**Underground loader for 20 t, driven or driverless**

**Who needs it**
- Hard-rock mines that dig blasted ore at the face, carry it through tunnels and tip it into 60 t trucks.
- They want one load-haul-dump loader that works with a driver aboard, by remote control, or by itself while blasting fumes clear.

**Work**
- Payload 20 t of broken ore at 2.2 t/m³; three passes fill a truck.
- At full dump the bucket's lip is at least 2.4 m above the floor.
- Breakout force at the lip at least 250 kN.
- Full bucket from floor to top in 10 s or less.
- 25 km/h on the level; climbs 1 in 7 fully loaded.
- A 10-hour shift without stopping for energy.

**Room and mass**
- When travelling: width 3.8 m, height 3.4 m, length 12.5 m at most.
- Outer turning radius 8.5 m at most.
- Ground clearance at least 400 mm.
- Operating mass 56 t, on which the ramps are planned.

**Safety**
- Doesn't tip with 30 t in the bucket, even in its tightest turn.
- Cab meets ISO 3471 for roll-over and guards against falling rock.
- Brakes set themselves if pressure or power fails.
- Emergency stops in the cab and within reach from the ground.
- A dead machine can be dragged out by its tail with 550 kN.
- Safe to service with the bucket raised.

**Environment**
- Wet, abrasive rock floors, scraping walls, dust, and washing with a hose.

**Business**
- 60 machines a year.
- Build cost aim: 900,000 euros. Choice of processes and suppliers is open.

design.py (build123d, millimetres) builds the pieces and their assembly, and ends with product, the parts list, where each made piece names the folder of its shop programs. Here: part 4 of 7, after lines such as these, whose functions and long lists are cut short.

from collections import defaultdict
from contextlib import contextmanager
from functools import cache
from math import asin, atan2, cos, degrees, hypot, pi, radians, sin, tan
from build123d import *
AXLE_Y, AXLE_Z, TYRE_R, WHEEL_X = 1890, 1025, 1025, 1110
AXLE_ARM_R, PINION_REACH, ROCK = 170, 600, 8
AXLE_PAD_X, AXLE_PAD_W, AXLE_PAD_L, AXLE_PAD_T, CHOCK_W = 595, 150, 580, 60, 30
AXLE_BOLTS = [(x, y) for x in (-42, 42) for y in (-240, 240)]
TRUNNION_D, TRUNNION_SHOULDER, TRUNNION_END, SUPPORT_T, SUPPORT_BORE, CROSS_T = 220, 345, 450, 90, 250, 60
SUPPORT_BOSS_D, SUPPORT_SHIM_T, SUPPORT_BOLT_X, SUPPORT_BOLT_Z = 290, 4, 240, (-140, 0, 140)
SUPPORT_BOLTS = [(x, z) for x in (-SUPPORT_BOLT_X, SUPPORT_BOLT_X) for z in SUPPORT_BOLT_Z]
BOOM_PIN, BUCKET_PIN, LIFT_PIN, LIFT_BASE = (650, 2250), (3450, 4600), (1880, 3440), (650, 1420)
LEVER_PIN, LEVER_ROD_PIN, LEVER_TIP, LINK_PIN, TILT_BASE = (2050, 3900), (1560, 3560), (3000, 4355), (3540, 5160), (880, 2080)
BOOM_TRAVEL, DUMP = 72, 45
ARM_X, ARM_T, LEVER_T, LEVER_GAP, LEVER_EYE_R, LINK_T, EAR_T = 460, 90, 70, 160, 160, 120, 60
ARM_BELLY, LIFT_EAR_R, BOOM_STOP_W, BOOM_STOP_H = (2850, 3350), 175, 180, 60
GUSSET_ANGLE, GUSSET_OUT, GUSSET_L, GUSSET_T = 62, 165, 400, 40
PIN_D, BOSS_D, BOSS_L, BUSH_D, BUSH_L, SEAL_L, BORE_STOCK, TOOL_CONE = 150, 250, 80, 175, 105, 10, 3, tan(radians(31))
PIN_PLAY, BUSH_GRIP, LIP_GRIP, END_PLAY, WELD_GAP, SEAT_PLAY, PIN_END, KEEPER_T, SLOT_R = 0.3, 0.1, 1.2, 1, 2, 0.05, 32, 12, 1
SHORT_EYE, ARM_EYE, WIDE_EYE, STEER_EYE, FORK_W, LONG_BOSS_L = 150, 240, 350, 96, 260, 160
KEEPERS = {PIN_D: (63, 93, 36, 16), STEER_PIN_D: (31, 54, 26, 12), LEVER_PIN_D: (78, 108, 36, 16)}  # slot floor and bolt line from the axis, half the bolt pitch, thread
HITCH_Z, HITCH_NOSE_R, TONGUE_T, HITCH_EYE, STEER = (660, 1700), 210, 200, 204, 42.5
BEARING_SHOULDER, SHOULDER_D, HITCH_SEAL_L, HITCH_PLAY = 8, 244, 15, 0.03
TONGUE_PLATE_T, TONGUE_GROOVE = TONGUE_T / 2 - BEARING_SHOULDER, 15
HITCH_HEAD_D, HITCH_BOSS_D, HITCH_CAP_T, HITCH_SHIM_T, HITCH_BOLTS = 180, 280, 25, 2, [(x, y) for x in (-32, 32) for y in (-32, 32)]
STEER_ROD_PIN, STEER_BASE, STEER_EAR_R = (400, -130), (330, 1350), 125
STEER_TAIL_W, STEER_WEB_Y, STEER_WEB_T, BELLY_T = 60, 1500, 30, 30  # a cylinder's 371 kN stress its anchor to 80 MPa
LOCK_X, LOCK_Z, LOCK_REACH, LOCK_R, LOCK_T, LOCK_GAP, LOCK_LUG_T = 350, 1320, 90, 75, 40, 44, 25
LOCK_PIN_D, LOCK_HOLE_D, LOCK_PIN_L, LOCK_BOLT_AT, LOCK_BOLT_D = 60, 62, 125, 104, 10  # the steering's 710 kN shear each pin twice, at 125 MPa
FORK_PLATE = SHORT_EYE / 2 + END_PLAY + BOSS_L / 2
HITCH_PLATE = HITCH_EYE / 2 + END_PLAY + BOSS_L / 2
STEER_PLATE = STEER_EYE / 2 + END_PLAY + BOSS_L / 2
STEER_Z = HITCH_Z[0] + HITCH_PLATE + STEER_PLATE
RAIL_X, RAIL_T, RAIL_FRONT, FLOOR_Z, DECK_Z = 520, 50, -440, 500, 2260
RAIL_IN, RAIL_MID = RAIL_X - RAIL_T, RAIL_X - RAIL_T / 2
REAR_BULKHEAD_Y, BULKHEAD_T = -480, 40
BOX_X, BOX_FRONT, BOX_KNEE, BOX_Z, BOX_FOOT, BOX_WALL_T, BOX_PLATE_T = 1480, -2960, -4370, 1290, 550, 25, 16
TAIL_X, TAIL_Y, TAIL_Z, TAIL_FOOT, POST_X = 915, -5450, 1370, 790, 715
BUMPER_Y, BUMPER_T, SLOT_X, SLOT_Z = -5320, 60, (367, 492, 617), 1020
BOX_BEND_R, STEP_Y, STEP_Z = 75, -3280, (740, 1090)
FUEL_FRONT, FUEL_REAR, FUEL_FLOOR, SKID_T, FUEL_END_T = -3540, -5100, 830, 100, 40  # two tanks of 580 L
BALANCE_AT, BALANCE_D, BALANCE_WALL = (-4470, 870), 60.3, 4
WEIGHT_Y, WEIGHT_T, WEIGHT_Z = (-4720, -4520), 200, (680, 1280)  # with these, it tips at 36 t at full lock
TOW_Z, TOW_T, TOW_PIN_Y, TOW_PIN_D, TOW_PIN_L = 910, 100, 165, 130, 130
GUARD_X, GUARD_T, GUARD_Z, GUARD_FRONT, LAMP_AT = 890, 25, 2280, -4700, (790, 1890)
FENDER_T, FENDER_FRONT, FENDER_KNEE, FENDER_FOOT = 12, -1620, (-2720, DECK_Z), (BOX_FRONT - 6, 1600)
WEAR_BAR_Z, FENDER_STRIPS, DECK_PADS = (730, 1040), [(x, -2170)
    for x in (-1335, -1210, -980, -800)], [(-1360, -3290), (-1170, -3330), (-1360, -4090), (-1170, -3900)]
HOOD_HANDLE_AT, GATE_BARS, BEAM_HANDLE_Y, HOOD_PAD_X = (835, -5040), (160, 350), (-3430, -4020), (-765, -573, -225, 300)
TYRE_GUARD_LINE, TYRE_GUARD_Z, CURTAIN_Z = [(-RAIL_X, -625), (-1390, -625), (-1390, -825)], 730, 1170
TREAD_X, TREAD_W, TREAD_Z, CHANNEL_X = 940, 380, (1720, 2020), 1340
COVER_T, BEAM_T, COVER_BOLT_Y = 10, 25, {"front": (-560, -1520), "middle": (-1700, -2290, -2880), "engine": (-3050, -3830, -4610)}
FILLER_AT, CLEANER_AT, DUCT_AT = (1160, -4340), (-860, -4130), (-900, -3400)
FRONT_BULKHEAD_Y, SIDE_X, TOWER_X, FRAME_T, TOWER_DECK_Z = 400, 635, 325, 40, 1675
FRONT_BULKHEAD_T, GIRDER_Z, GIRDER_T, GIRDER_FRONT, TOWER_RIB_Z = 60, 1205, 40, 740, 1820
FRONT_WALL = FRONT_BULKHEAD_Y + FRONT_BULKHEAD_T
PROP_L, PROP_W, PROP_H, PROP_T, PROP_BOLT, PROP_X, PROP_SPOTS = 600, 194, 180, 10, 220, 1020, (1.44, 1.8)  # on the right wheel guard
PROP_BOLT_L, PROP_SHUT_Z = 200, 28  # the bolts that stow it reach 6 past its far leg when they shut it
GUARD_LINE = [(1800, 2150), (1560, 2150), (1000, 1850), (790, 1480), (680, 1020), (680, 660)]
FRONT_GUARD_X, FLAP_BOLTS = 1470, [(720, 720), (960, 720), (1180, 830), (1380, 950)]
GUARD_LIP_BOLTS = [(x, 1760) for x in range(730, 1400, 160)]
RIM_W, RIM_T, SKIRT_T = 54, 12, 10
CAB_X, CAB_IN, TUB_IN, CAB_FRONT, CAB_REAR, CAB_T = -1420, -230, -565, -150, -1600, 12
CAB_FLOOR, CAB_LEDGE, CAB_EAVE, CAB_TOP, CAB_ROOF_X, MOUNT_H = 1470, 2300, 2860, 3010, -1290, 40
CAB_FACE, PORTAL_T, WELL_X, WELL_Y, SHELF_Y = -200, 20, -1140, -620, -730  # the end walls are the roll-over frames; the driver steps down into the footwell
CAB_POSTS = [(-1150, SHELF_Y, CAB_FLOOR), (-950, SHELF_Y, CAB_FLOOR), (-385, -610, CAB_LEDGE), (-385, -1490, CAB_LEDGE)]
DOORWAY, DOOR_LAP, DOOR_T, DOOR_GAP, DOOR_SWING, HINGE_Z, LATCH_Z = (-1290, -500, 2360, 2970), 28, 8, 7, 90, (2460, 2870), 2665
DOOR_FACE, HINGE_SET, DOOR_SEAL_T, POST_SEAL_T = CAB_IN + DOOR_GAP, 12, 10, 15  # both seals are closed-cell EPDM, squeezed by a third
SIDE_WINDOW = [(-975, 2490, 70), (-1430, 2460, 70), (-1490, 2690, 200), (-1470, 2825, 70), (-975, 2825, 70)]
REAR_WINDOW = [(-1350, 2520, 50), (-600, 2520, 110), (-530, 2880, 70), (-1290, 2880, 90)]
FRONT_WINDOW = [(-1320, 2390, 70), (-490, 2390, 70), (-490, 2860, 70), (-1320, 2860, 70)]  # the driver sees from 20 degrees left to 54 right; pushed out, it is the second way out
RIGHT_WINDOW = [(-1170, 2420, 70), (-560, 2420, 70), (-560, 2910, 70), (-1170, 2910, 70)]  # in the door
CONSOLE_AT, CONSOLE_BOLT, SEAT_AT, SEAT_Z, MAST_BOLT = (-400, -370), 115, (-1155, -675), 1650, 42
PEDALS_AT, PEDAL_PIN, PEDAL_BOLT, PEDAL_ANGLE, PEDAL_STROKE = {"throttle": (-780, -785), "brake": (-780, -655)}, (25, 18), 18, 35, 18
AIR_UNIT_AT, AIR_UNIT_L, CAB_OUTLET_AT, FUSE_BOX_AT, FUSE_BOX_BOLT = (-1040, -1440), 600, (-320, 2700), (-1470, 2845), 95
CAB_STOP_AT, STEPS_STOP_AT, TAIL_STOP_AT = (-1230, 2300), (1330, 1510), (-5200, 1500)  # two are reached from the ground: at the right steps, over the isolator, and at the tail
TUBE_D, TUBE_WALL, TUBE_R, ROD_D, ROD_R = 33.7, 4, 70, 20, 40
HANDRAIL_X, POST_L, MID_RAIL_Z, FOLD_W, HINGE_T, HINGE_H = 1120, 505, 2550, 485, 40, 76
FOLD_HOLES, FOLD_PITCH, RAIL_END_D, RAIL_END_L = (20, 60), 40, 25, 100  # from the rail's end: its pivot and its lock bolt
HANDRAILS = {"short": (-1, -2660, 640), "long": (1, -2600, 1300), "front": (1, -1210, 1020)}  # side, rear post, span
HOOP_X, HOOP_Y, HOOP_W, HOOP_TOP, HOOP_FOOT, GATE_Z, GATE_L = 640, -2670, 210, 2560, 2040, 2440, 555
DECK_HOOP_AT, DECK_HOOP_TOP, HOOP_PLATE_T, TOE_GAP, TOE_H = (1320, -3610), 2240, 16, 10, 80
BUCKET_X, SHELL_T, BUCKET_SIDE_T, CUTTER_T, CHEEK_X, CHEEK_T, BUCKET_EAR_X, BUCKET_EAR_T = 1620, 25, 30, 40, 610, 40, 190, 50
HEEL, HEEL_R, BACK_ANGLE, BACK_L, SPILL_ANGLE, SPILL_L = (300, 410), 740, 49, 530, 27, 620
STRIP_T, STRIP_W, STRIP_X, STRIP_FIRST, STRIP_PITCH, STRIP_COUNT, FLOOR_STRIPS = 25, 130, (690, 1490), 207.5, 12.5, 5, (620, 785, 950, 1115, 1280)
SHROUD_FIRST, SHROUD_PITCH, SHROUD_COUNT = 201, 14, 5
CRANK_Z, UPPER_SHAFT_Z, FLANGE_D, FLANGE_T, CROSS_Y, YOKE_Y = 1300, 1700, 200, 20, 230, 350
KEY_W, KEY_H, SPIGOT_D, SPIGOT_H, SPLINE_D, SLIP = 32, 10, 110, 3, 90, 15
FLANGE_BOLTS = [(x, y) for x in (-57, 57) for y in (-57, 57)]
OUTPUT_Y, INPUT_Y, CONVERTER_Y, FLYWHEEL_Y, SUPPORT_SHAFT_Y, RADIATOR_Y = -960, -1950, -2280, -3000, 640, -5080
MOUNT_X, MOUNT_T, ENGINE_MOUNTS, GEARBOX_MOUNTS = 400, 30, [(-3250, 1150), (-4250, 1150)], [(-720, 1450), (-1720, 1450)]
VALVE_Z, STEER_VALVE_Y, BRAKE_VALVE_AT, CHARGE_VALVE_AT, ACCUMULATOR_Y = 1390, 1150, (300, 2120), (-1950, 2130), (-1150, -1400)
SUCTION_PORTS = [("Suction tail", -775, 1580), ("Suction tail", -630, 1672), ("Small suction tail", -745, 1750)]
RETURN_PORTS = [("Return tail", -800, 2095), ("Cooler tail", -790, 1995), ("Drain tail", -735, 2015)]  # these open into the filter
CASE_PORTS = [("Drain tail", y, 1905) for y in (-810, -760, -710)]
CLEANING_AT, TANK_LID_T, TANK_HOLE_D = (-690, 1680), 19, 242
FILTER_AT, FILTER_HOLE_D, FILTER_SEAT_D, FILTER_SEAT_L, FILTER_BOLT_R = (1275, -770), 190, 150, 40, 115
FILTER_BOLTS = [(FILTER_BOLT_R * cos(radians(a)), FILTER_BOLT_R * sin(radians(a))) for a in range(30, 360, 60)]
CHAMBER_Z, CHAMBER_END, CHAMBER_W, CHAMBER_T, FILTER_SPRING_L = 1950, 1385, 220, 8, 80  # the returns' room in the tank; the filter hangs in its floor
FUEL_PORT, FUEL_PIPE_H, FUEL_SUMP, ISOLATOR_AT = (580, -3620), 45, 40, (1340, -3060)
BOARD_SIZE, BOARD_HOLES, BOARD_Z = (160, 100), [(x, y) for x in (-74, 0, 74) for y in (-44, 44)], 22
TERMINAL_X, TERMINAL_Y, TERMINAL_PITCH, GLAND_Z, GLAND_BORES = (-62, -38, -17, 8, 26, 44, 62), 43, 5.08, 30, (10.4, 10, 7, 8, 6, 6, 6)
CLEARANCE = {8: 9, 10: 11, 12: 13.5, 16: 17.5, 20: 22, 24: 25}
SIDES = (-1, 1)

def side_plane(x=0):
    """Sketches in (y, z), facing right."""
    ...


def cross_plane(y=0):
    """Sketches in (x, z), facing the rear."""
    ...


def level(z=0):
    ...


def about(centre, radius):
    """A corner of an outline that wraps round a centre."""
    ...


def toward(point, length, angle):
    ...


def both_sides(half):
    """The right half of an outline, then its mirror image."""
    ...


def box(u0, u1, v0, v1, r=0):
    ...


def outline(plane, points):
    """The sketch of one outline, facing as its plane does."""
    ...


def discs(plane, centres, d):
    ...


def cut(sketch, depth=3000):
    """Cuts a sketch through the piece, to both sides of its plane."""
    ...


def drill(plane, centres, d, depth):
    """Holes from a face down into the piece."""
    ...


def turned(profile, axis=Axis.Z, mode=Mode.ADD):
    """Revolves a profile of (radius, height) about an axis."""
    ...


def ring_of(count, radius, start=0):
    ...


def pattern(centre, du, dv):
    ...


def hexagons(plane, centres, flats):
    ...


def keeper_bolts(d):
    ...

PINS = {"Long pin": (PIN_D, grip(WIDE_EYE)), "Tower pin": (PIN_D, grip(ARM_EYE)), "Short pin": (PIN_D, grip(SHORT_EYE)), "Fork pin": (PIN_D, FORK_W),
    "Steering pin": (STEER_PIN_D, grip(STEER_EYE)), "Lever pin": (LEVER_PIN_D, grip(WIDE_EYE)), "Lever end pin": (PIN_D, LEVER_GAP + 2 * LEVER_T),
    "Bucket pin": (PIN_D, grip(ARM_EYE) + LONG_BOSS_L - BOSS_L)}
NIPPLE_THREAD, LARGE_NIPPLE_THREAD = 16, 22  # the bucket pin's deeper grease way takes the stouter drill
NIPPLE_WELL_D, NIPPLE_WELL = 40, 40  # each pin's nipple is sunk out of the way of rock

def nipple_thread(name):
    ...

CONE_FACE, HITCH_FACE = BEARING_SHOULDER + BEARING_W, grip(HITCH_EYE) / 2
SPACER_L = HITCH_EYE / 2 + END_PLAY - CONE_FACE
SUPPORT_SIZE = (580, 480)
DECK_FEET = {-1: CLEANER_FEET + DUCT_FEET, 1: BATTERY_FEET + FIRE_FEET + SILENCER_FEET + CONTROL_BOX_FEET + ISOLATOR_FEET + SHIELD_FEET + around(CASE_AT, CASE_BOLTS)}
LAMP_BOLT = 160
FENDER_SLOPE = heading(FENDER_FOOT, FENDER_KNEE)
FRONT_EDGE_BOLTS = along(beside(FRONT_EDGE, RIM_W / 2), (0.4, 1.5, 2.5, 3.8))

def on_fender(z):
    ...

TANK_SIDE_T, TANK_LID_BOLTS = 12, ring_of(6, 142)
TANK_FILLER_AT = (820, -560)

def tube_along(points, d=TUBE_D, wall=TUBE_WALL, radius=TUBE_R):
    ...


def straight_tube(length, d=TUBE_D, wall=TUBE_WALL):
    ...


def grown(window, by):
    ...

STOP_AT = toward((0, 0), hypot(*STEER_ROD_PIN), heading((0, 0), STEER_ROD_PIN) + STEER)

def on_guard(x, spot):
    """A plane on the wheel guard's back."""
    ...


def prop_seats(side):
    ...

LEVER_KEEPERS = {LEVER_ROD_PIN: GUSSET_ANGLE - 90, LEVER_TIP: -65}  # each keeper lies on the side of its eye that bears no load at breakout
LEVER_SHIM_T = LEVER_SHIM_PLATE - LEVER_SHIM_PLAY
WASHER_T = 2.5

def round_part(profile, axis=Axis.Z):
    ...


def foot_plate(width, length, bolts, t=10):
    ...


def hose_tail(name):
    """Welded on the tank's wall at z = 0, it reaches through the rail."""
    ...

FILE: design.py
def tank_lid(r, bolts, inside=((0, 0),)):
    with BuildPart() as p:
        turned([*inside, (r, 0), (r, TANK_LID_T), (r - 50, TANK_LID_T), (r - 65, TANK_LID_T + 10), (0, TANK_LID_T + 10)])
        cut(discs(level(), bolts, CLEARANCE[12]))
    return p.part


def make_cleaning_cover():
    return tank_lid(165, TANK_LID_BOLTS)


def make_filter_lid():
    """On the tank's top, 140 over the oil. Its peg centres the spring."""
    return tank_lid(135, FILTER_BOLTS, [(0, -20), (18, -20), (20, -18), (20, 0)])


FILTER_RING_D, FILTER_RING_Z, FILTER_GROOVE = 5, -18, (4, 6.6)


def make_filter_seat():
    r = FILTER_SEAT_D / 2
    return round_part([(r, -FILTER_SEAT_L), (r + 18, -FILTER_SEAT_L), (r + 18, -CHAMBER_T), (r + 9.7, -CHAMBER_T), (r + 9.7, 0), (r + 1.5, 0), (r, -4)])


def make_return_filter():
    """Hangs by its collar in the seat, where an O-ring seals it. The oil passes from the inside, so that the dirt is lifted out with it, by its stem."""
    r, (deep, wide), top = FILTER_SEAT_D / 2 - 0.1, FILTER_GROOVE, DECK_Z - CHAMBER_Z - FILTER_SPRING_L
    groove = [(r - u, FILTER_RING_Z + v * wide / 2) for u, v in ((0, -1), (deep - 0.1, -1), (deep - 0.1, 1), (0, 1))]
    with BuildPart() as p:
        turned([(0, -420), (r - 3, -420), (r - 3, -45), (r, -35), *groove, (r, 0), (r + 9, 0), (r + 9, 10), (48, 10), (48, -405), (0, -405)])
        extrude(outline(cross_plane(), both_sides([(70, 10), (70, 30), (15, 70)])), 4, both=True)
        turned([(0, 50), (10, 50), (10, top - 6), (30, top - 6), (30, top), (20, top), (20, top + 18), (18, top + 20), (0, top + 20)])
    return p.part


def make_filter_ring():
    with BuildPart() as p:
        with Locations((0, 0, FILTER_RING_Z)):
            Torus(FILTER_SEAT_D / 2 - FILTER_GROOVE[0] + FILTER_RING_D / 2, FILTER_RING_D / 2)
    return p.part


def make_filter_spring():
    """Holds the element down, and takes up the welded tank's tolerance."""
    return straight_tube(FILTER_SPRING_L, 50, 4.5)


def screwed_in(thread, flats, body):
    """A small fitting with a threaded stub and a hexagon."""
    with BuildPart() as p:
        turned([(0, -12), (thread / 2, -12), (thread / 2, 0), *body])
        extrude(hexagons(level(), [(0, 0)], flats), 10)
    return p.part


def make_oil_drain_plug():
    return screwed_in(24, 27, [(18, 0), (18, 4), (0, 4)])


def make_oil_sight_glass():
    return screwed_in(24, 32, [(12, 12), (0, 15)])


def make_fuel_drain_plug():
    return screwed_in(24, 24, [(17, 0), (17, 4), (0, 4)])


def make_fuel_sender():
    """A float runs in its tube."""
    with BuildPart() as p:
        add(screwed_in(24, 36, [(16, 0), (16, 30), (0, 30)]))
        extrude(discs(level(), [(0, 0)], 20), -430)
    return p.part


def make_fire_nozzle():
    """On a tee in the line."""
    return screwed_in(16, 27, [(12, 0), (12, 42), (6, 55), (0, 55)])


def make_heat_detector():
    return screwed_in(16, 27, [(12, 0), (12, 36), (4, 38), (4, 60), (0, 60)])


def make_drain_tail():
    return hose_tail("Drain tail")


def make_fuel_pipe():
    """Its flange is welded on the deck; it ends over the water and dirt that settle on the tank's floor."""
    foot = FUEL_FLOOR + FUEL_SUMP - BOX_Z
    return round_part([(6, foot), (9, foot), (9, 0), (28, 0), (28, 10), (8, 10), (8, FUEL_PIPE_H), (6, FUEL_PIPE_H)])


def make_filler_cap():
    """With its weld neck."""
    with BuildPart() as p:
        turned([(50, 0), (125, 0), (125, 22), (135, 22), (135, 40), (102, 40), (65, 105, 50), (0, 110), (0, 20), (50, 20)])
        extrude(hexagons(level(40), ring_of(8, 119), 16), 7)
    return p.part


def make_fire_bottle():
    with BuildPart() as p:
        foot_plate(200, 310, pattern((0, 0), 0, 135))
        turned([(0, 5), (105, 5), (105, 520, 80), (25, 545), (25, 600), (0, 600)])
    return p.part


def make_heel_shroud():
    """A cast wear corner, about the heel's axis; +x is outward."""
    out, inner = BUCKET_SIDE_T + 30, STRIP_X[1] + 35 - BUCKET_X
    with BuildPart() as p:
        revolve(outline(level(), [(inner, HEEL_R), (BUCKET_SIDE_T, HEEL_R), (BUCKET_SIDE_T, HEEL_R - 110), (out - 12, HEEL_R - 110), (out, HEEL_R - 70),
            (out, HEEL_R + 45, 25), (inner + 30, HEEL_R + 45), (inner, HEEL_R + 22)]), Axis.X, SHROUD_PITCH - 2)
    return p.part


def pane(window):
    with BuildPart() as p:
        extrude(outline(level(), grown(window, 20)), 10)
    return p.part


def make_side_glass():
    return pane(SIDE_WINDOW)


def make_rear_glass():
    return pane(REAR_WINDOW)


def make_right_glass():
    return pane(RIGHT_WINDOW)


def make_front_glass():
    with BuildPart() as p:
        extrude(outline(level(1), grown(FRONT_WINDOW, -6)), 10)
    return p.part


def make_escape_gasket():
    """With its locking strip pulled by the tab, it lets the pane be pushed out."""
    with BuildPart() as p:
        extrude(outline(level(), grown(FRONT_WINDOW, 16)), -5)
        extrude(outline(level(), FRONT_WINDOW), PORTAL_T + 5)
        cut(outline(level(), grown(FRONT_WINDOW, -14)))
        add(make_front_glass(), mode=Mode.SUBTRACT)
        extrude(outline(level(PORTAL_T + 5), box(-660, -600, FRONT_WINDOW[2][1] - 70, FRONT_WINDOW[2][1] - 2, 15)), 6)
    return p.part


def make_seat():
    """Faces right, with a joystick on each armrest. Its cushion is 450 over the floor, and its back 690 from the wall ahead and 840 from the end of the toe box."""
    with BuildPart() as p:
        foot_plate(270, 390, pattern((0, 0), 110, 170))
        extrude(outline(level(), box(-95, 95, -120, 120, 20)), 170)
        extrude(outline(cross_plane(), [(-215, 170, 20), (320, 170, 30), (320, 285, 40), (-112, 270, 40), (-175, 800, 40), (-185, 980, 25), (-245, 980, 25)]),
            215, both=True)
        extrude([outline(level(450), box(-180, 260, y - 40, y + 40, 25)) for y in (-235, 235)], 70)
        extrude(discs(level(520), pattern((220, 0), 0, 235), 42), 140)
    return p.part


def make_pedal():
    """The base, with the pin; the treadle comes down on the wedge that holds spring and sensor."""
    with BuildPart() as p:
        extrude(outline(level(), box(-20, 100, -40, 40, 8)), 6)
        extrude(outline(cross_plane(), [(50, 6), (95, 6), toward(PEDAL_PIN, 70, PEDAL_ANGLE - PEDAL_STROKE), toward(PEDAL_PIN, 30, PEDAL_ANGLE - PEDAL_STROKE)]), 30, both=True)
        for side in SIDES:
            extrude(outline(cross_plane(side * 34), [(PEDAL_PIN[0] - 11, 6), (PEDAL_PIN[0] + 11, 6), about(PEDAL_PIN, 10)]), 4, both=True)
        extrude(discs(cross_plane(), [PEDAL_PIN], 10), 34, both=True)
        cut(discs(level(), pattern((0, 0), 0, PEDAL_BOLT), CLEARANCE[8]))
    return p.part


def make_treadle():
    """About its pin."""
    with BuildPart() as p:
        extrude(outline(level(), [(0, -29.8), (18, -29.8), (30, -42), (230, -42, 20), (230, 42, 20), (30, 42), (18, 29.8), (0, 29.8)]), 9)
        extrude(discs(cross_plane(), [(0, 0)], 20), 29.8, both=True)
        cut(discs(cross_plane(), [(0, 0)], 10.1))
    return p.part


def make_cab_air_unit():
    """Filter, blower, evaporator and louvres. It keeps the cab under a slight pressure; the air leaves by the relief flap."""
    half = AIR_UNIT_L / 2
    with BuildPart() as p:
        foot_plate(AIR_UNIT_L + 100, 200, pattern((0, 0), half + 25, 0))
        extrude(outline(level(), box(-half, half, -110, 110, 15)), 180)
        extrude([outline(cross_plane(110), box(x - 70, x + 70, z, z + 12)) for x in (-190, 0, 190) for z in range(70, 150, 24)], 15, mode=Mode.SUBTRACT)
    return p.part


def make_cab_precleaner():
    """On an elbow, whose flange lies on the cab's wall at z = 0."""
    with BuildPart() as p:
        add(fitting(box(0, 36, 0, 20)))
        add(tube_along([(0, 0, 10), (0, 0, 200), (90, 0, 200)], 60, 0, 60))
        turned([(0, 70), (55, 70), (78, 100), (78, 200), (68, 205), (68, 225), (85, 230), (85, 255, 12), (0, 262)], Axis((0, 0, 200), (1, 0, 0)))
    return p.part


def make_cab_relief_flap():
    return fitting([(0, 0), (34, 0), (40, 15), (40, 35, 8), (0, 38)])


def make_console():
    """Display, switches, brake release, stop reset and fire button, on the cab's ledge ahead of the door."""
    with BuildPart() as p:
        foot_plate(2 * CONSOLE_BOLT + 30, 120, pattern((0, 0), CONSOLE_BOLT, 0))
        extrude(outline(cross_plane(), [(-90, 10), (90, 10), (90, 115, 15), (50, 115, 15), (-90, 60, 15)]), 110, both=True)
    return p.part


def make_cab_fuse_box():
    """On its back at z = 0. The console switches its relays over the CAN bus."""
    with BuildPart() as p:
        extrude(outline(level(), box(-FUSE_BOX_BOLT - 15, FUSE_BOX_BOLT + 15, -30, 30, 10)), 6)
        extrude(outline(level(), box(-70, 70, -60, 60, 10)), 60)
        cut(discs(level(), pattern((0, 0), FUSE_BOX_BOLT, 0), CLEARANCE[8]))
    return p.part


def make_hinge_post():
    with BuildPart() as p:
        turned([(0, -60), (10, -60), (10, 0), (6, 0), (6, 40), (0, 40)])
        extrude(outline(level(), box(0, HINGE_SET + DOOR_GAP, -7, 7)), -60)
    return p.part


def make_hinge_socket():
    with BuildPart() as p:
        extrude(outline(level(), box(-4, HINGE_SET - DOOR_T, 0, 40)), 60)
        turned(box(0, 10, 0, 60))
        drill(level(), [(0, 0)], 12.2, -42)
    return p.part


def make_door_latch():
    """A flush paddle works it from outside, a lever from inside."""
    with BuildPart() as p:
        extrude(outline(side_plane(), box(-35, 35, -45, 45, 10)), 53)
        extrude(outline(side_plane(), box(-28, 28, -38, 38, 8)), -DOOR_T - 1)
        extrude(outline(side_plane(-DOOR_T - 1), box(-24, 0, -33, 33, 5)), 25, mode=Mode.SUBTRACT)
        extrude(outline(side_plane(53), box(-120, 10, -10, 10, 8)), 12)
    return p.part


def make_door_striker():
    with BuildPart() as p:
        extrude(outline(side_plane(DOOR_GAP + CAB_T), box(35.5, 80, -30, 30, 5)), 25)
    return p.part


# Bought: electrics

def make_battery():
    with BuildPart() as p:
        foot_plate(220, 610, pattern((0, 0), 0, 285))
        extrude(outline(level(), box(-110, 110, -256, 256, 10)), 215)
        extrude(discs(level(215), pattern((0, 200), 65, 0), 19), 20)
    return p.part


FUSE_SCREW_AT, FUSE_CLAMP_W = (-22, 12), 28


def make_battery_fuse():
    """Its slit terminal is screwed shut on the plus post; it guards the lead to isolator and starter."""
    with BuildPart() as p:
        extrude(outline(level(2), box(-FUSE_CLAMP_W / 2, FUSE_CLAMP_W / 2, -34, 20, 3)), 20)
        extrude(outline(level(2), box(-20, 20, 14, 35, 4)), 28)
        cut([*discs(level(), [(0, 0)], 19), outline(level(), box(-1.5, 1.5, -40, 0))])
        cut(discs(side_plane(), [FUSE_SCREW_AT], 8))
        drill(side_plane(FUSE_CLAMP_W / 2), [FUSE_SCREW_AT], CLEARANCE[8], FUSE_CLAMP_W / 2)
    return p.part


def make_battery_isolator():
    with BuildPart() as p:
        foot_plate(200, 90, pattern((0, 0), 80, 0))
        extrude(outline(level(), box(-55, 55, -45, 45, 8)), 80)
        extrude(outline(level(80), box(-35, 35, -8, 8, 6)), 30)
    return p.part


def make_controller():
    with BuildPart() as p:
        foot_plate(340, 200, pattern((0, 0), 150, 0))
        extrude(outline(level(), box(-125, 125, -100, 100, 12)), 45)
        extrude([outline(level(45), box(x - 40, x + 40, -85, -40, 5)) for x in (-55, 55)], 18)
    return p.part


LID_SCREWS = pattern((0, 0), 66, 101)


def make_control_box():
    """With six bosses for the board, and a gland in line with each terminal."""
    with BuildPart() as p:
        foot_plate(160, 310, pattern((0, 0), 0, 135))
        extrude(outline(level(), box(-75, 75, -110, 110, 10)), 90)
        extrude(outline(level(10), box(-70, 70, -105, 105, 6)), 80, mode=Mode.SUBTRACT)
        extrude(discs(level(10), [(y, x) for x, y in BOARD_HOLES], 7), BOARD_Z - 10)
        extrude(discs(level(10), LID_SCREWS, 12), 80)
        drill(level(90), LID_SCREWS, 3, 10)
        drill(level(BOARD_Z), [(y, x) for x, y in BOARD_HOLES], 3, 10)
        for x, bore in zip(TERMINAL_X, GLAND_BORES):
            extrude(discs(side_plane(-75), [(-x - TERMINAL_PITCH / 2, GLAND_Z)], 17), -15)
            cut(discs(side_plane(-80), [(-x - TERMINAL_PITCH / 2, GLAND_Z)], bore + 0.2), 11)
    return p.part


def make_control_box_lid():
    with BuildPart() as p:
        extrude(outline(level(90), box(-75, 75, -110, 110, 10)), 2.5)
        cut(discs(level(), LID_SCREWS, 3.4))
    return p.part


def make_stop_button():
    """A station with its yellow box, on its back at z = 0."""
    with BuildPart() as p:
        extrude(outline(level(), box(-70, 70, -36, 36, 8)), 6)
        extrude(outline(level(), box(-36, 36, -36, 36, 8)), 60)
        turned([(0, 60), (14, 60), (14, 80), (20, 80), (20, 97, 6), (0, 99)])
        cut(discs(level(), pattern((0, 0), 55, 0), CLEARANCE[8]))
    return p.part


def fitting(profile, pitch=75):
    """A lamp or sensor on a flange for two M8 bolts."""
    with BuildPart() as p:
        extrude(outline(level(), [about((-pitch, 0), 16), (0, -34, 30), about((pitch, 0), 16), (0, 34, 30)]), 6)
        turned(profile)
        cut(discs(level(), pattern((0, 0), pitch, 0), CLEARANCE[8]))
    return p.part


def mast(profile):
    """A fitting that is bolted from under the hood."""
    with BuildPart() as p:
        turned(profile)
        drill(level(), pattern((0, 0), MAST_BOLT, 0), 8, -20)
    return p.part


def make_antenna():
    return mast([(0, 0), (95, 0), (95, 22), (80, 40), (32, 55), (22, 150, 12), (0, 152)])


def make_beacon():
    """In a wire cage."""
    with BuildPart() as p:
        add(mast([(0, 0), (98, 0), (98, 8), (62, 8), (62, 40), (80, 45), (72, 150, 30), (0, 155)]))
        for angle, top in ((45, 162), (135, 170)):
            ends = ring_of(2, 90, angle)
            add(tube_along([(*ends[0], 4), (*ends[0], top), (*ends[1], top), (*ends[1], 4)], 6, 0, 30))
    return p.part


def make_rear_scanner():
    return mast([(0, 0), (55, 0), (55, 30), (40, 35), (44, 72), (0, 75)])


def make_front_scanner():
    return fitting([(0, 0), (45, 0), (45, 45), (38, 50), (42, 95), (0, 98)])


def make_work_lamp():
    return fitting([(0, 0), (35, 0), (52, 40), (52, 70), (0, 76)])


def make_tail_lamp():
    with BuildPart() as p:
        extrude(outline(level(), box(-92, 92, -26, 26, 12)), 6)
        extrude(outline(level(), box(-60, 60, -24, 24, 14)), 30)
        cut(discs(level(), pattern((0, 0), 75, 0), CLEARANCE[8]))
    return p.part


def make_rear_lamp():
    """Two lamps in one housing, which reaches through the guard's frame."""
    with BuildPart() as p:
        extrude(outline(level(), box(-62, 62, -LAMP_BOLT - 18, LAMP_BOLT + 18, 12)), -10)
        extrude(outline(level(), box(-55, 55, -125, 125, 25)), 32)
        extrude(discs(level(32), pattern((0, 0), 0, 62), 100), 8)
        extrude(outline(level(), box(-50, 50, -120, 120, 15)), -70)
        cut(discs(level(), pattern((0, 0), 0, LAMP_BOLT), CLEARANCE[12]))
    return p.part


# The build sheet: each copy with its place, the body that carries it, its way in, and what it is joined to

PLACES, BODIES, JOINS, ORDER = defaultdict(list), defaultdict(list), [], [[]]
REAR, FRONT = "rear frame", "front frame"
HERE, UP, DOWN, AHEAD, BACK, RIGHT = Location(), Vector(0, 0, 1), Vector(0, 0, -1), Vector(0, 1, 0), Vector(0, -1, 0), Vector(1, 0, 0)
HANDS = {-1: "left", 1: "right"}


def facing(point, z, y):
    """The place whose z and y point those ways."""
    return Plane(point, Vector(y).cross(Vector(z)), z).location


def normal(place):
    return Plane(place).z_dir


def turned_over(side):
    """A flat piece of the right side serves on the left upside down."""
    return Rot(0, 90 - 90 * side, 0)


def turned_round(side):
    return Rot(0, 0, 90 - 90 * side)


def copy_of(piece, body, place):
    PLACES[piece].append(place)
    BODIES[body].append(f"{piece}-{len(PLACES[piece])}")
    return BODIES[body][-1]


def put(copies, way=None, travel=1500, **more):
    step = {"path": way} if isinstance(way, list) else {"from": way.normalized(), "travel": travel} if way else {}
    ORDER[-1].append({"put": copies, **step, **more})


def fit(piece, body, place=HERE, way=None, travel=1500, **joins):
    name = copy_of(piece, body, place)
    put([name], way, travel)
    JOINS.extend([name, other, how] for how, others in joins.items() for other in ([others] if isinstance(others, str) else others))
    return name


def unit(parts, way=None, travel=1500, **more):
    """The parts of one bought unit go in together."""
    names = [copy_of(*part) for part in parts]
    put(names, way, travel, **more)
    return names


@contextmanager
def group(name, way=None, travel=1500):
    """What is built aside, and then goes in as one."""
    ORDER.append([])
    yield
    steps = ORDER.pop()
    ORDER[-1].append({"group": name, "steps": steps})
    put([f"@{name}"], way, travel)


def bolt(d, length, body, plane, centres, *away):
    """All bolts are of class 10.9, and go in with thread locker. Away: the further moves that take them out into the open."""
    place = plane.location if isinstance(plane, Plane) else plane
    put([copy_of(f"Bolt M{d}x{length}", body, place * Pos(u, v)) for u, v in centres],
        [normal(place) * (length + 2), *away] if away else normal(place), length + 2)


def clamp_rubber(body, place, centres):
    """Large washers keep the heads from pulling through a rubber skirt."""
    put([copy_of("Large washer", body, place * Pos(u, v)) for u, v in centres], normal(place), 10)
    bolt(10, 25, body, place * Pos(0, 0, WASHER_T), centres)


def weld_ears(body, joint, eye, plates, far="Ear boss", near="Keeper boss"):
    """The two bosses that hold a pin: first the keeper's, then the other."""
    for piece, plate, way in zip((near, far), plates, (1, -1)):
        length = LONG_BOSS_L if piece == "Long boss" else BOSS_L
        fit(piece, body, joint * turned_over(way) * Pos(0, 0, eye / 2 + END_PLAY + length / 2), normal(joint) * way, length + 20, weld=plate)


def bush_eye(body, joint, eye, length, bush="Bush", seal="Pin seal"):
    for way in SIDES:
        end = joint * turned_over(way) * Pos(0, 0, length / 2)
        if length > SHORT_EYE or way < 0:
            fit(bush, body, end * Pos(0, 0, -BUSH_L / 2 - (SEAL_L if length > SHORT_EYE else (length - BUSH_L) / 2)), normal(end), BUSH_L + 40, press=eye)
        fit(seal, body, end * Pos(0, 0, -SEAL_L), normal(end), 30, press=eye)


def drive_pin(piece, body, joint, way=1, travel=None, away=(), **more):
    d, length = PINS[piece]
    face = joint * Pos(0, 0, length / 2)
    put([copy_of(piece, body, face)], normal(joint) * way, travel or length + PIN_END + 10, **more)
    fit("Grease nipple" if nipple_thread(piece) == NIPPLE_THREAD else "Large grease nipple", body, face * Pos(0, 0, PIN_END - NIPPLE_WELL), normal(joint), NIPPLE_WELL + 15)
    size = min(d, PIN_D)  # the lever's pin takes the same keeper, further out
    fit("Keeper" if size == PIN_D else "Steering keeper", body, face * Pos(0, KEEPERS[d][0] - KEEPERS[size][0], 0), [Plane(joint).y_dir * 30, *away])
    bolt(KEEPERS[d][3], 35, body, face * Pos(0, 0, KEEPER_T), keeper_bolts(d), *away)


def pin_lever_end(joint):
    put([copy_of("Lever shim", "lever", joint * turned_over(s) * Pos(0, 0, LEVER_GAP / 2 - LEVER_SHIM_T)) for s in SIDES], Plane(joint).y_dir, 400)
    drive_pin("Lever end pin", "lever", joint)


def clamp_hitch(joint):
    fit("Hitch pin", REAR, joint, [UP * 620, RIGHT * -1700])
    fit("Grease nipple", REAR, joint * Pos(0, 0, HITCH_FACE - NIPPLE_WELL), UP, NIPPLE_WELL + 15)
    under = joint * turned_over(-1) * Pos(0, 0, HITCH_FACE)
    fit("Hitch shim", REAR, under * Pos(0, 0, -HITCH_SHIM_T), DOWN, 60)
    fit("Hitch cap", REAR, under, DOWN, 60)
    bolt(20, 60, REAR, under * Pos(0, 0, HITCH_CAP_T), HITCH_BOLTS)


def weld_lock_fork(body, place, bulkhead):
    """Gives the lower lug and the upper."""
    return [fit("Lock lug", body, place * Pos(0, 0, way * (LOCK_GAP + LOCK_LUG_T) / 2), -Plane(place).y_dir, 400, weld=bulkhead) for way in SIDES]


def stow_hitch_lock():
    """The pins drop in. A cross bolt under each fork keeps them from jumping out."""
    fit("Hitch lock", FRONT, Pos(0, FRONT_BULKHEAD_Y - LOCK_REACH, LOCK_Z - LOCK_GAP / 2), [BACK * 250, RIGHT * 1900], rests=[LOCK_LUGS[s][0] for s in SIDES])
    for s, fork in LOCK_FORKS.items():
        head = fork * Pos(0, 0, LOCK_GAP / 2 + LOCK_LUG_T)
        fit("Lock pin", FRONT, head * Rot(0, 0, 90), [UP * (LOCK_PIN_L + 3), BACK * 10], rests=LOCK_LUGS[s][1])
        bolt(LOCK_BOLT_D, 80, FRONT, head * facing((s * LOCK_PIN_D / 2, 0, -LOCK_BOLT_AT), RIGHT * s, UP), [(0, 0)])
        fit("Nut M10", FRONT, head * facing((-s * LOCK_PIN_D / 2, 0, -LOCK_BOLT_AT), RIGHT * -s, UP), [RIGHT * -s * 25, BACK * 100, RIGHT * s * 1700])


def cylinder(name, body, base, end, pin_way, way=None, travel=1500):
    """Gives the places of its two pins."""
    axis = (end - base).normalized()
    at_base, at_end = (facing(p, axis, axis.cross(pin_way)) for p in (base, end))
    _, rod, eye = unit([(f"{name} barrel", f"{body} barrel", at_base), (f"{name} rod", f"{body} rod", at_end),
        (f"{name} {'fork' if name == 'Lift' else 'eye'}", f"{body} rod", at_end)], way or axis, travel)
    JOINS.append([eye, rod, "weld"])
    return at_base, at_end


def axle(end, housing, place, way=None, travel=1500):
    parts = [(f"{end.title()} axle housing", housing, place), ("Differential", f"{end} differential", place), ("Pinion", f"{end} drive line", place)]
    for side in SIDES:
        wheel, at = f"{end} {HANDS[side]} wheel", Pos(place.position) * turned_round(side)
        parts += [("Hub", wheel, at), ("Planet set", wheel, at), ("Brake discs", wheel, at), ("Hub bearing", wheel, at * Pos(990, 0, 0)),
            ("Hub bearing", wheel, at * Pos(1220, 0, 0) * Rot(0, 0, 180))]
        parts += [("Ring gear", housing, at), ("Brake piston", housing, at), ("Face seal", housing, at)]
    unit(parts, way, travel)


def fit_cardan(piece, body, place, way, **more):
    unit([(piece, body, place), ("Cardan slip end", body, place)], way, **more)


def couple_flanges(body, y, z, way, *away):
    """Four bolts through a cardan shaft's flange, whose face is at y and whose back looks that way."""
    for s in SIDES:
        bolt(16, 40, body, facing((0, y + way * FLANGE_T, z), AHEAD * way, UP), [(u, v) for u, v in FLANGE_BOLTS if u * s * way < 0], RIGHT * 80 * s, *away)


# A pin joint's place is the middle of its eye, with z toward the keeper
BUCKET = Pos(0, *BUCKET_PIN) * Rot(-DUMP, 0, 0)
HITCH = [facing((0, 0, z), UP, RIGHT) for z in HITCH_Z]
STEER_RODS = {s: facing((s * STEER_ROD_PIN[0], STEER_ROD_PIN[1], STEER_Z), UP, BACK) for s in SIDES}
STEER_BASES = {s: facing((s * STEER_BASE[0], STEER_BASE[1], STEER_Z), UP, AHEAD) for s in SIDES}
PIVOTS, LIFT_BASES, LIFT_EYES, BUCKET_PIVOTS = ({s: facing((s * ARM_X, *at), RIGHT * s, way) for s in SIDES}
    for at, way in ((BOOM_PIN, UP), (LIFT_BASE, BACK), (LIFT_PIN, UP), (BUCKET_PIN, UP)))
TILT_FOOT, LINK_END = (facing((0, *at), RIGHT, UP) for at in (TILT_BASE, LINK_PIN))
LEVER_HUB, LEVER_TOP, LEVER_END = (facing((0, *at), RIGHT, (0, *toward((0, 0), 1, angle))) for at, angle in ((LEVER_PIN, GUSSET_ANGLE - 90), *LEVER_KEEPERS.items()))
LOCK_FORKS, LOCK_LUGS = {s: Pos(s * LOCK_X, FRONT_BULKHEAD_Y - LOCK_REACH, LOCK_Z) for s in SIDES}, {}
REAR_AXLE, FRONT_AXLE = Pos(0, -AXLE_Y, AXLE_Z), Pos(0, AXLE_Y, AXLE_Z) * Rot(0, 0, 180)
TANK_TAILS, POST_BASES, FILTER = {}, {}, Pos(*FILTER_AT, CHAMBER_Z)
AXLE_SEATS = {s: Pos(s * AXLE_PAD_X, AXLE_Y, AXLE_Z + AXLE_ARM_R) for s in SIDES}
STOP_BUTTONS = {"cab": facing((CAB_STOP_AT[0], CAB_FACE - PORTAL_T, CAB_STOP_AT[1]), BACK, UP), "tail": facing((GUARD_X, *TAIL_STOP_AT), RIGHT, UP),
    "steps": facing((STEPS_STOP_AT[0], FENDER_FOOT[0], STEPS_STOP_AT[1]), BACK, UP)}


def weld_handrail(name, decks):
    side, rear, length = HANDRAILS[name]
    posts = [fit("Rail post", REAR, Pos(side * HANDRAIL_X, y, DECK_Z), UP, 600, weld=deck) for y, deck in zip((rear, rear + length), decks)]
    fit(f"{name.title()} knee rail", REAR, facing((side * HANDRAIL_X, rear + TUBE_D / 2, MID_RAIL_Z), AHEAD, UP), UP, 600, weld=posts)
    fit("Toe board" if name == "short" else f"{name.title()} toe board", REAR, Pos(side * HANDRAIL_X, rear + TUBE_D / 2, DECK_Z), RIGHT * side, 600, weld=posts)
    for y, post in zip((rear, rear + length), posts):
        fit("Rail hinge", REAR, Pos(side * HANDRAIL_X, y, DECK_Z + POST_L + HINGE_H / 2), UP, 300, weld=post)

def weld_rear_frame():
    bulkhead = fit("Rear bulkhead", REAR, Pos(0, REAR_BULKHEAD_Y, 0))
    rails = {s: fit("Rear rail", REAR, Pos(s * RAIL_MID, 0, 0), RIGHT * s, weld=bulkhead) for s in SIDES}
    both = list(rails.values())
    for way in SIDES:
        plate = fit("Axle cross plate", REAR, REAR_AXLE * Pos(0, way * (TRUNNION_END + SUPPORT_SHIM_T + CROSS_T / 2), 0), UP, weld=both)
        fit("Trunnion ledge", REAR, REAR_AXLE * Pos(0, way * (TRUNNION_END + SUPPORT_SHIM_T - SUPPORT_T / 2), SUPPORT_SIZE[1] / 2), UP, weld=plate)
    fit("Balance pipe", REAR, facing((-RAIL_X - 10, *BALANCE_AT), RIGHT, UP), RIGHT, weld=both)
    for y in WEIGHT_Y:
        fit("Counterweight", REAR, Pos(0, y, 0), UP, weld=both)
    tow = fit("Tow plate", REAR, Pos(0, BUMPER_Y, TOW_Z), BACK, weld=both)
    fit("Tow pin", REAR, Pos(0, BUMPER_Y + TOW_PIN_Y, TOW_Z - TOW_PIN_L), DOWN, 300, weld=tow)
    forks = [[fit(piece, REAR, Pos(0, 0, z + way * HITCH_PLATE), AHEAD, 900, weld=[bulkhead, *both]) for piece, way in ((upper, 1), ("Hitch plate", -1))]
        for z, upper in zip(HITCH_Z, ("Steering plate", "Top hitch plate"))]
    for joint, plates in zip(HITCH, forks):
        weld_ears(REAR, joint, HITCH_EYE, plates, near="Hitch boss")
    weld_lock_fork(REAR, Pos(LOCK_X, REAR_BULKHEAD_Y + LOCK_REACH, LOCK_Z) * turned_round(-1), bulkhead)
    for s in SIDES:
        ear = fit("Rear steering ear", REAR, Pos(0, 0, STEER_Z + STEER_PLATE) * turned_over(s), AHEAD, 900, weld=[bulkhead, rails[s]])
        weld_ears(REAR, STEER_RODS[s], STEER_EYE, [ear, forks[0][0]], "Steering boss", "Steering boss")
        for y, z in ENGINE_MOUNTS + GEARBOX_MOUNTS:
            fit("Mount bracket", REAR, Pos(s * MOUNT_X, y, z) * turned_round(s), UP, weld=rails[s])
    bumper = fit("Bumper", REAR, Pos(0, BUMPER_Y, 0), BACK, weld=[tow, *both])
    guard_sides, fenders, shelves = [], {}, {}
    for s in SIDES:
        out, rail, hand = RIGHT * s, rails[s], HANDS[s].title()
        ends = [fit(piece, REAR, Pos(0, y, 0) * turned_round(s), out, weld=rail)
            for piece, y in (("Box end", BOX_FRONT - BOX_PLATE_T / 2), ("Fuel tank front", FUEL_FRONT + BOX_PLATE_T / 2))]
        floor = fit("Fuel tank floor", REAR, Pos(0, 0, FUEL_FLOOR - SKID_T / 2) * turned_over(s), out, weld=[rail, ends[1]])
        ends.append(fit("Fuel tank end", REAR, Pos(0, FUEL_REAR + FUEL_END_T / 2, 0) * turned_round(s), out, weld=[rail, floor]))
        with group(f"{HANDS[s]} deck", UP):
            deck = fit(f"{hand} deck", REAR, Pos(0, 0, BOX_Z), weld=[rail, *ends, bumper])
            nuts = [copy_of("Blind nut", REAR, Pos(x, y, BOX_Z - BOX_PLATE_T)) for x, y in DECK_FEET[s]]
            put(nuts, DOWN, 50)
            JOINS.extend([nut, deck, "weld"] for nut in nuts)
            fit("Fuel pipe", REAR, Pos(s * FUEL_PORT[0], FUEL_PORT[1], BOX_Z), UP, 500, weld=deck)
        post = fit("Bumper post", REAR, Pos(s * (POST_X + 65) - 65, BUMPER_Y - BUMPER_T, 0), BACK, weld=bumper)
        wall = fit(f"{hand} box wall", REAR, HERE, out + BACK / 3, weld=[deck, floor, *ends, post])
        well = fit("Step well", REAR, Pos(s * (BOX_X - BOX_WALL_T), STEP_Y, sum(STEP_Z) / 2) * turned_round(s), DOWN, 640, weld=wall)
        for z in STEP_Z[::-1]:
            fit("Step sole", REAR, Pos(s * (BOX_X - BOX_WALL_T), STEP_Y, z - 92) * turned_round(s), DOWN, 500, weld=[well, wall])
        for piece, z in (*[("Wear bar", z) for z in WEAR_BAR_Z], ("Rim bar", BOX_Z - 20)):
            fit(piece, REAR, Pos(0, 0, z) * turned_over(s), out, 400, weld=wall)
        fit("Filler cap", REAR, Pos(s * FILLER_AT[0], FILLER_AT[1], BOX_Z), UP, 400, weld=deck)
        guard_sides.append(fit("Guard side", REAR, Pos(s * (GUARD_X - GUARD_T / 2), 0, 0), UP, weld=[deck, bumper]))
        place = Pos(s * DECK_HOOP_AT[0], DECK_HOOP_AT[1] - HOOP_W, BOX_Z + HOOP_PLATE_T)
        fit("Deck hoop", REAR, place, UP, weld=fit("Deck hoop plate", REAR, place, UP, weld=deck))
        fender = fenders[s] = fit("Right rear fender" if s > 0 else "Rear fender", REAR, HERE, UP, weld=[rail, deck])
        fit("Rear fender rim", REAR, Pos(s * (BOX_X - BOX_WALL_T - RIM_T / 2), 0, 0), out, 400, weld=fender)
        for z in TREAD_Z:
            fit("Tread", REAR, Pos(s * TREAD_X, on_fender(z), z), BACK, 400, weld=fender)
        slope = Pos(s * CHANNEL_X, on_fender(1930), 1930) * Rot(FENDER_SLOPE - 90, 0, 0)
        channel = fit("Fender channel", REAR, slope, BACK, 400, weld=fender)
        fit("Fender handle", REAR, slope * Pos(s * 55, -70, -280) * Rot(90, 0, 0), BACK, 300, weld=channel)
        foot = fit("Hoop foot", REAR, Pos(0, HOOP_Y - HOOP_W, HOOP_FOOT) * turned_round(s), UP, weld=rail)
        hoop = fit("Gate hoop", REAR, Pos(s * HOOP_X, HOOP_Y - HOOP_W, HOOP_FOOT), UP, weld=[foot, fender])
        fit("Rail hinge", REAR, Pos(s * (HOOP_X - TUBE_D / 2 - HINGE_T / 2), HOOP_Y, GATE_Z + FOLD_PITCH / 2) * Rot(0, 0, 90), -out, 200, weld=hoop)
        shelves[s] = fit("Shelf", REAR, Pos(0, SHELF_Y, CAB_FLOOR - MOUNT_H) * turned_round(-s), out, weld=rail)
        fit("Shelf gusset", REAR, Pos(0, SHELF_Y, CAB_FLOOR - MOUNT_H - MOUNT_T) * turned_round(-s), out, weld=[rail, shelves[s]])
    guard = fit("Tyre guard", REAR, HERE, DOWN, 700, weld=[rails[-1], shelves[-1]])
    fit("Cover lug", REAR, facing((TYRE_GUARD_LINE[1][0], -690, 880), -RIGHT, UP), -RIGHT, 200, weld=guard)
    for x, y, z in CAB_POSTS:
        place = Pos(x, y, z - MOUNT_H)
        base = POST_BASES[x, y, z] = shelves[-1] if z == CAB_FLOOR else fit("Post bracket", REAR, place, UP, 300, weld=[rails[-1], bulkhead] if y > SHELF_Y else rails[-1])
        fit("Cab post", REAR, place, UP, 300, weld=base)
    fit("Guard frame", REAR, Pos(0, BUMPER_Y, 0), BACK, weld=[bumper, *guard_sides])
    beam = fit("Hood cross beam", REAR, Pos(0, GUARD_FRONT - 25, 0), UP, weld=guard_sides)
    for s in SIDES:
        side = fit("Hood beam", REAR, Pos(s * RAIL_MID, 0, 0), UP, weld=[rails[s], beam])
        for y in BEAM_HANDLE_Y:
            fit("Grab handle", REAR, facing((s * (RAIL_MID + BEAM_T / 2), y, DECK_Z - 95), RIGHT * s, AHEAD), UP, 300, weld=side)
    with group("oil tank", RIGHT):
        inner = fit("Tank port side", REAR, Pos(RAIL_X, 0, 0))
        top = fit("Tank top", REAR, Pos(0, 0, DECK_Z), UP, weld=inner)
        chamber = fit("Return chamber", REAR, HERE, RIGHT, weld=[inner, top])
        floor = fit("Return chamber floor", REAR, HERE, DOWN, weld=[inner, chamber])
        fit("Filter seat", REAR, FILTER, DOWN, 100, weld=floor)
        shell = fit("Tank shell", REAR, Pos(RAIL_X + TANK_SIDE_T, 0, 0), RIGHT, weld=[inner, top])
        fit("Tank side", REAR, Pos(-CAB_X - TANK_SIDE_T, 0, 0), RIGHT, weld=[shell, top])
        fit("Filler cap", REAR, Pos(*TANK_FILLER_AT, DECK_Z), UP, 400, weld=top)
        for tail, y, z in SUCTION_PORTS + RETURN_PORTS + CASE_PORTS:
            TANK_TAILS[y, z] = fit(tail, REAR, facing((RAIL_X, y, z), -RIGHT, BACK), -RIGHT, 200, weld=inner)
    JOINS.extend([[top, rails[1], "weld"], [top, fenders[1], "weld"], [shell, shelves[1], "weld"]])
    for name, decks in (("short", [fenders[-1]] * 2), ("long", [fenders[1], top]), ("front", [top, top])):
        weld_handrail(name, decks)


def weld_front_frame():
    bulkhead = fit("Front bulkhead", FRONT, Pos(0, FRONT_BULKHEAD_Y, 0))
    tongues = [{} for _ in HITCH_Z]
    for z, plates in zip(HITCH_Z, tongues):
        core = fit("Tongue core", FRONT, Pos(0, 0, z), BACK, 900, weld=bulkhead)
        for way in SIDES:
            place = Pos(0, 0, z) * turned_over(way) * Pos(0, 0, BEARING_SHOULDER + TONGUE_PLATE_T / 2)
            plates[way] = fit("Tongue", FRONT, place, BACK, 900, weld=[bulkhead, core])
    girder = fit("Tower girder", FRONT, HERE, AHEAD, weld=bulkhead)
    deck = fit("Tower deck", FRONT, Pos(0, 0, TOWER_DECK_Z), AHEAD, weld=bulkhead)
    ears = [fit("Tilt ear", FRONT, Pos(s * FORK_PLATE, 0, 0), UP, weld=[deck, bulkhead]) for s in (1, -1)]
    weld_ears(FRONT, TILT_FOOT, SHORT_EYE, ears)
    web = fit("Tower web", FRONT, HERE, AHEAD, weld=[deck, *ears])
    belly = fit("Front belly", FRONT, Pos(0, 0, FLOOR_Z), AHEAD, weld=bulkhead)
    anchor = fit("Steering web", FRONT, HERE, AHEAD, weld=belly)
    pads = {}
    for s in SIDES:
        out = RIGHT * s
        fit("Steering stop", FRONT, Pos(s * STOP_AT[0], 0, HITCH_Z[1] - HITCH_PLATE), BACK, 400, weld=bulkhead)
        LOCK_LUGS[s] = weld_lock_fork(FRONT, LOCK_FORKS[s], bulkhead)
        tower = fit("Inner tower", FRONT, Pos(s * (TOWER_X - FRAME_T / 2), 0, 0), out, weld=[bulkhead, deck, web, girder])
        rib = fit("Tower rib", FRONT, Pos(s * ARM_X, 0, TOWER_RIB_Z), out, weld=[bulkhead, tower])
        ears = [fit("Front steering ear", FRONT, Pos(0, 0, STEER_Z + way * STEER_PLATE) * turned_over(s), out, weld=[anchor, bulkhead]) for way in (1, -1)]
        weld_ears(FRONT, STEER_BASES[s], STEER_EYE, ears, "Steering boss", "Steering boss")
        plate = fit("Front side", FRONT, Pos(s * (SIDE_X - FRAME_T / 2), 0, 0), out, weld=[bulkhead, belly, girder, rib, anchor, *ears])
        for joint in (PIVOTS[s], LIFT_BASES[s]):
            weld_ears(FRONT, joint, ARM_EYE, [plate, tower])
        pads[s] = fit("Axle pad", FRONT, AXLE_SEATS[s], DOWN, 800, weld=plate)
        fit("Boom stop", FRONT, Pos(s * (SIDE_X - FRAME_T - BOOM_STOP_W / 2), 0, 0), AHEAD, 800, weld=[plate, pads[s]])
        guard = fit(f"{HANDS[s].title()} wheel guard", FRONT, HERE, out, weld=plate)
        fit("Wheel guard rim", FRONT, Pos(s * (FRONT_GUARD_X - RIM_T / 2), 0, 0), out, 400, weld=guard)
        back = on_guard(s * PROP_X, 2.2)
        fit("Guard channel", FRONT, back.location, back.z_dir, 300, weld=guard)
    return tongues, pads


def build_front_frame():
    tongues, pads = weld_front_frame()
    fit("Two-spool valve", FRONT, Pos(0, STEER_VALVE_Y, FLOOR_Z + BELLY_T), [UP * 520, AHEAD * 1200])
    bolt(12, 55, FRONT, facing((0, STEER_VALVE_Y, FLOOR_Z), DOWN, AHEAD), pattern((0, 0), 100, 45))
    unit([("Support bearing", FRONT, Pos(0, 0, AXLE_Z)), ("Support shaft", "front drive line", Pos(0, 0, AXLE_Z))], AHEAD)
    bolt(16, 55, FRONT, facing((0, FRONT_WALL + 25, AXLE_Z), AHEAD, UP), pattern((0, 0), 105, 105))
    fit_cardan("Front cardan", "front drive line", Pos(0, SUPPORT_SHAFT_Y, AXLE_Z), AHEAD)
    couple_flanges("front drive line", SUPPORT_SHAFT_Y, AXLE_Z, 1, AHEAD * 1800)
    axle("front", FRONT, FRONT_AXLE, [AHEAD * SLIP, DOWN * 30, AHEAD * 1500])
    bolt(24, 80, FRONT, facing((0, AXLE_Y, AXLE_Z + AXLE_ARM_R - 28), DOWN, AHEAD), [(s * AXLE_PAD_X + x, y) for s in SIDES for x, y in AXLE_BOLTS])
    for s in SIDES:
        for way in SIDES:
            fit("Axle chock", FRONT, AXLE_SEATS[s] * Pos(0, way * (AXLE_PAD_L + CHOCK_W) / 2, 0), DOWN, 800, weld=pads[s])
    couple_flanges("front drive line", AXLE_Y - PINION_REACH, AXLE_Z, -1, UP * 1500)
    for joint, tongue in zip(HITCH, tongues):
        for way in SIDES:
            end = joint * turned_over(way)
            cup, _ = unit([(piece, body, end * Pos(0, 0, BEARING_SHOULDER)) for piece, body in (("Bearing cup", FRONT), ("Bearing cone", REAR))], normal(end), 120)
            JOINS.append([cup, tongue[way], "press"])
            fit("Hitch seal", FRONT, end * Pos(0, 0, TONGUE_T / 2 - HITCH_SEAL_L + 1), normal(end), 40, press=tongue[way])
        fit("Hitch spacer", REAR, joint * Pos(0, 0, -CONE_FACE - SPACER_L / 2), DOWN, 50)  # the lower seal holds it and the cone while the frames are joined
    fit("Front hose guard", FRONT, cross_plane(FRONT_BULKHEAD_Y).location, UP, 400, glue="Front bulkhead-1")
    fit("Implement valve", FRONT, facing((0, FRONT_WALL, VALVE_Z), AHEAD, UP), [AHEAD * 700, UP * 1200])
    bolt(16, 90, FRONT, cross_plane(FRONT_BULKHEAD_Y), pattern((0, VALVE_Z), 170, 60))
    for s in SIDES:
        cylinder("Steering", f"{HANDS[s]} steering", STEER_BASES[s].position, STEER_RODS[s].position, UP)
        drive_pin("Steering pin", FRONT, STEER_BASES[s])
        for plane in prop_seats(s):
            fit("Boom prop", FRONT, plane.location, plane.z_dir, 400)
            bolt(16, PROP_BOLT_L, FRONT, plane.offset(PROP_H), pattern((0, 0), PROP_BOLT, 0))
        fit("Mud flap", FRONT, Pos(0, GUARD_LINE[-1][0] + FENDER_T + 5, 0) * turned_round(s), DOWN, 500)
        bolt(10, 40, FRONT, cross_plane(GUARD_LINE[-1][0]), [(s * x, z) for x, z in FLAP_BOLTS])
        fit("Wheel guard lip", FRONT, Pos(0, 0, GUARD_LINE[0][1] - FENDER_T - SKIRT_T / 2) * turned_over(s), AHEAD, 300)
        bolt(10, 40, FRONT, level(GUARD_LINE[0][1]), [(s * x, y) for x, y in GUARD_LIP_BOLTS])
        for piece, lift in (("Large washer", 0), ("Nut M10", WASHER_T)):
            put([copy_of(piece, FRONT, facing((s * x, y, GUARD_LINE[0][1] - FENDER_T - SKIRT_T - lift), DOWN, AHEAD)) for x, y in GUARD_LIP_BOLTS], DOWN, 25)
            put([copy_of(piece, FRONT, facing((s * x, GUARD_LINE[-1][0] + FENDER_T + 10 + lift, z), AHEAD, UP)) for x, z in FLAP_BOLTS], AHEAD, 25)
        fit("Wheel guard skirt", FRONT, Pos(s * (FRONT_GUARD_X + SKIRT_T / 2), 0, 0), RIGHT * s, 200)
        clamp_rubber(FRONT, facing((s * (FRONT_GUARD_X + SKIRT_T), 0, 0), RIGHT * s, UP), [(s * y, z) for y, z in FRONT_EDGE_BOLTS])


def hang_rear_axle():
    supports = [REAR_AXLE * facing((0, way * (TRUNNION_END - SUPPORT_T), 0), AHEAD * way, UP) for way in SIDES]
    with group("rear axle", DOWN, 900):
        axle("rear", "rear axle", REAR_AXLE)
        for name, place in zip(("rear", "front"), supports):
            with group(f"{name} trunnion support", normal(place), 400):
                block = fit("Trunnion support", REAR, place)
                housing = fit("Trunnion boss", REAR, place * Pos(0, 0, SUPPORT_T / 2), normal(place), 150, weld=block)
                bush = fit("Trunnion bush", REAR, place, -normal(place), 150, press=housing)
                fit("Thrust seal", REAR, place, -normal(place), 30, press=bush)
                fit("Trunnion seal", REAR, place * Pos(0, 0, SUPPORT_T - 1) * turned_over(-1), normal(place), 30, press=housing)
                fit("Grease nipple", REAR, place * facing((0, -SUPPORT_SIZE[1] / 2, SUPPORT_T / 2), BACK, UP), DOWN, 15)
    for place in supports:
        put([copy_of("Trunnion shim", REAR, place * Pos(s * SUPPORT_BOLT_X, 0, SUPPORT_T)) for s in SIDES], DOWN, 750)
        bolt(24, 110, REAR, place * Pos(0, 0, SUPPORT_T + SUPPORT_SHIM_T + CROSS_T), SUPPORT_BOLTS)
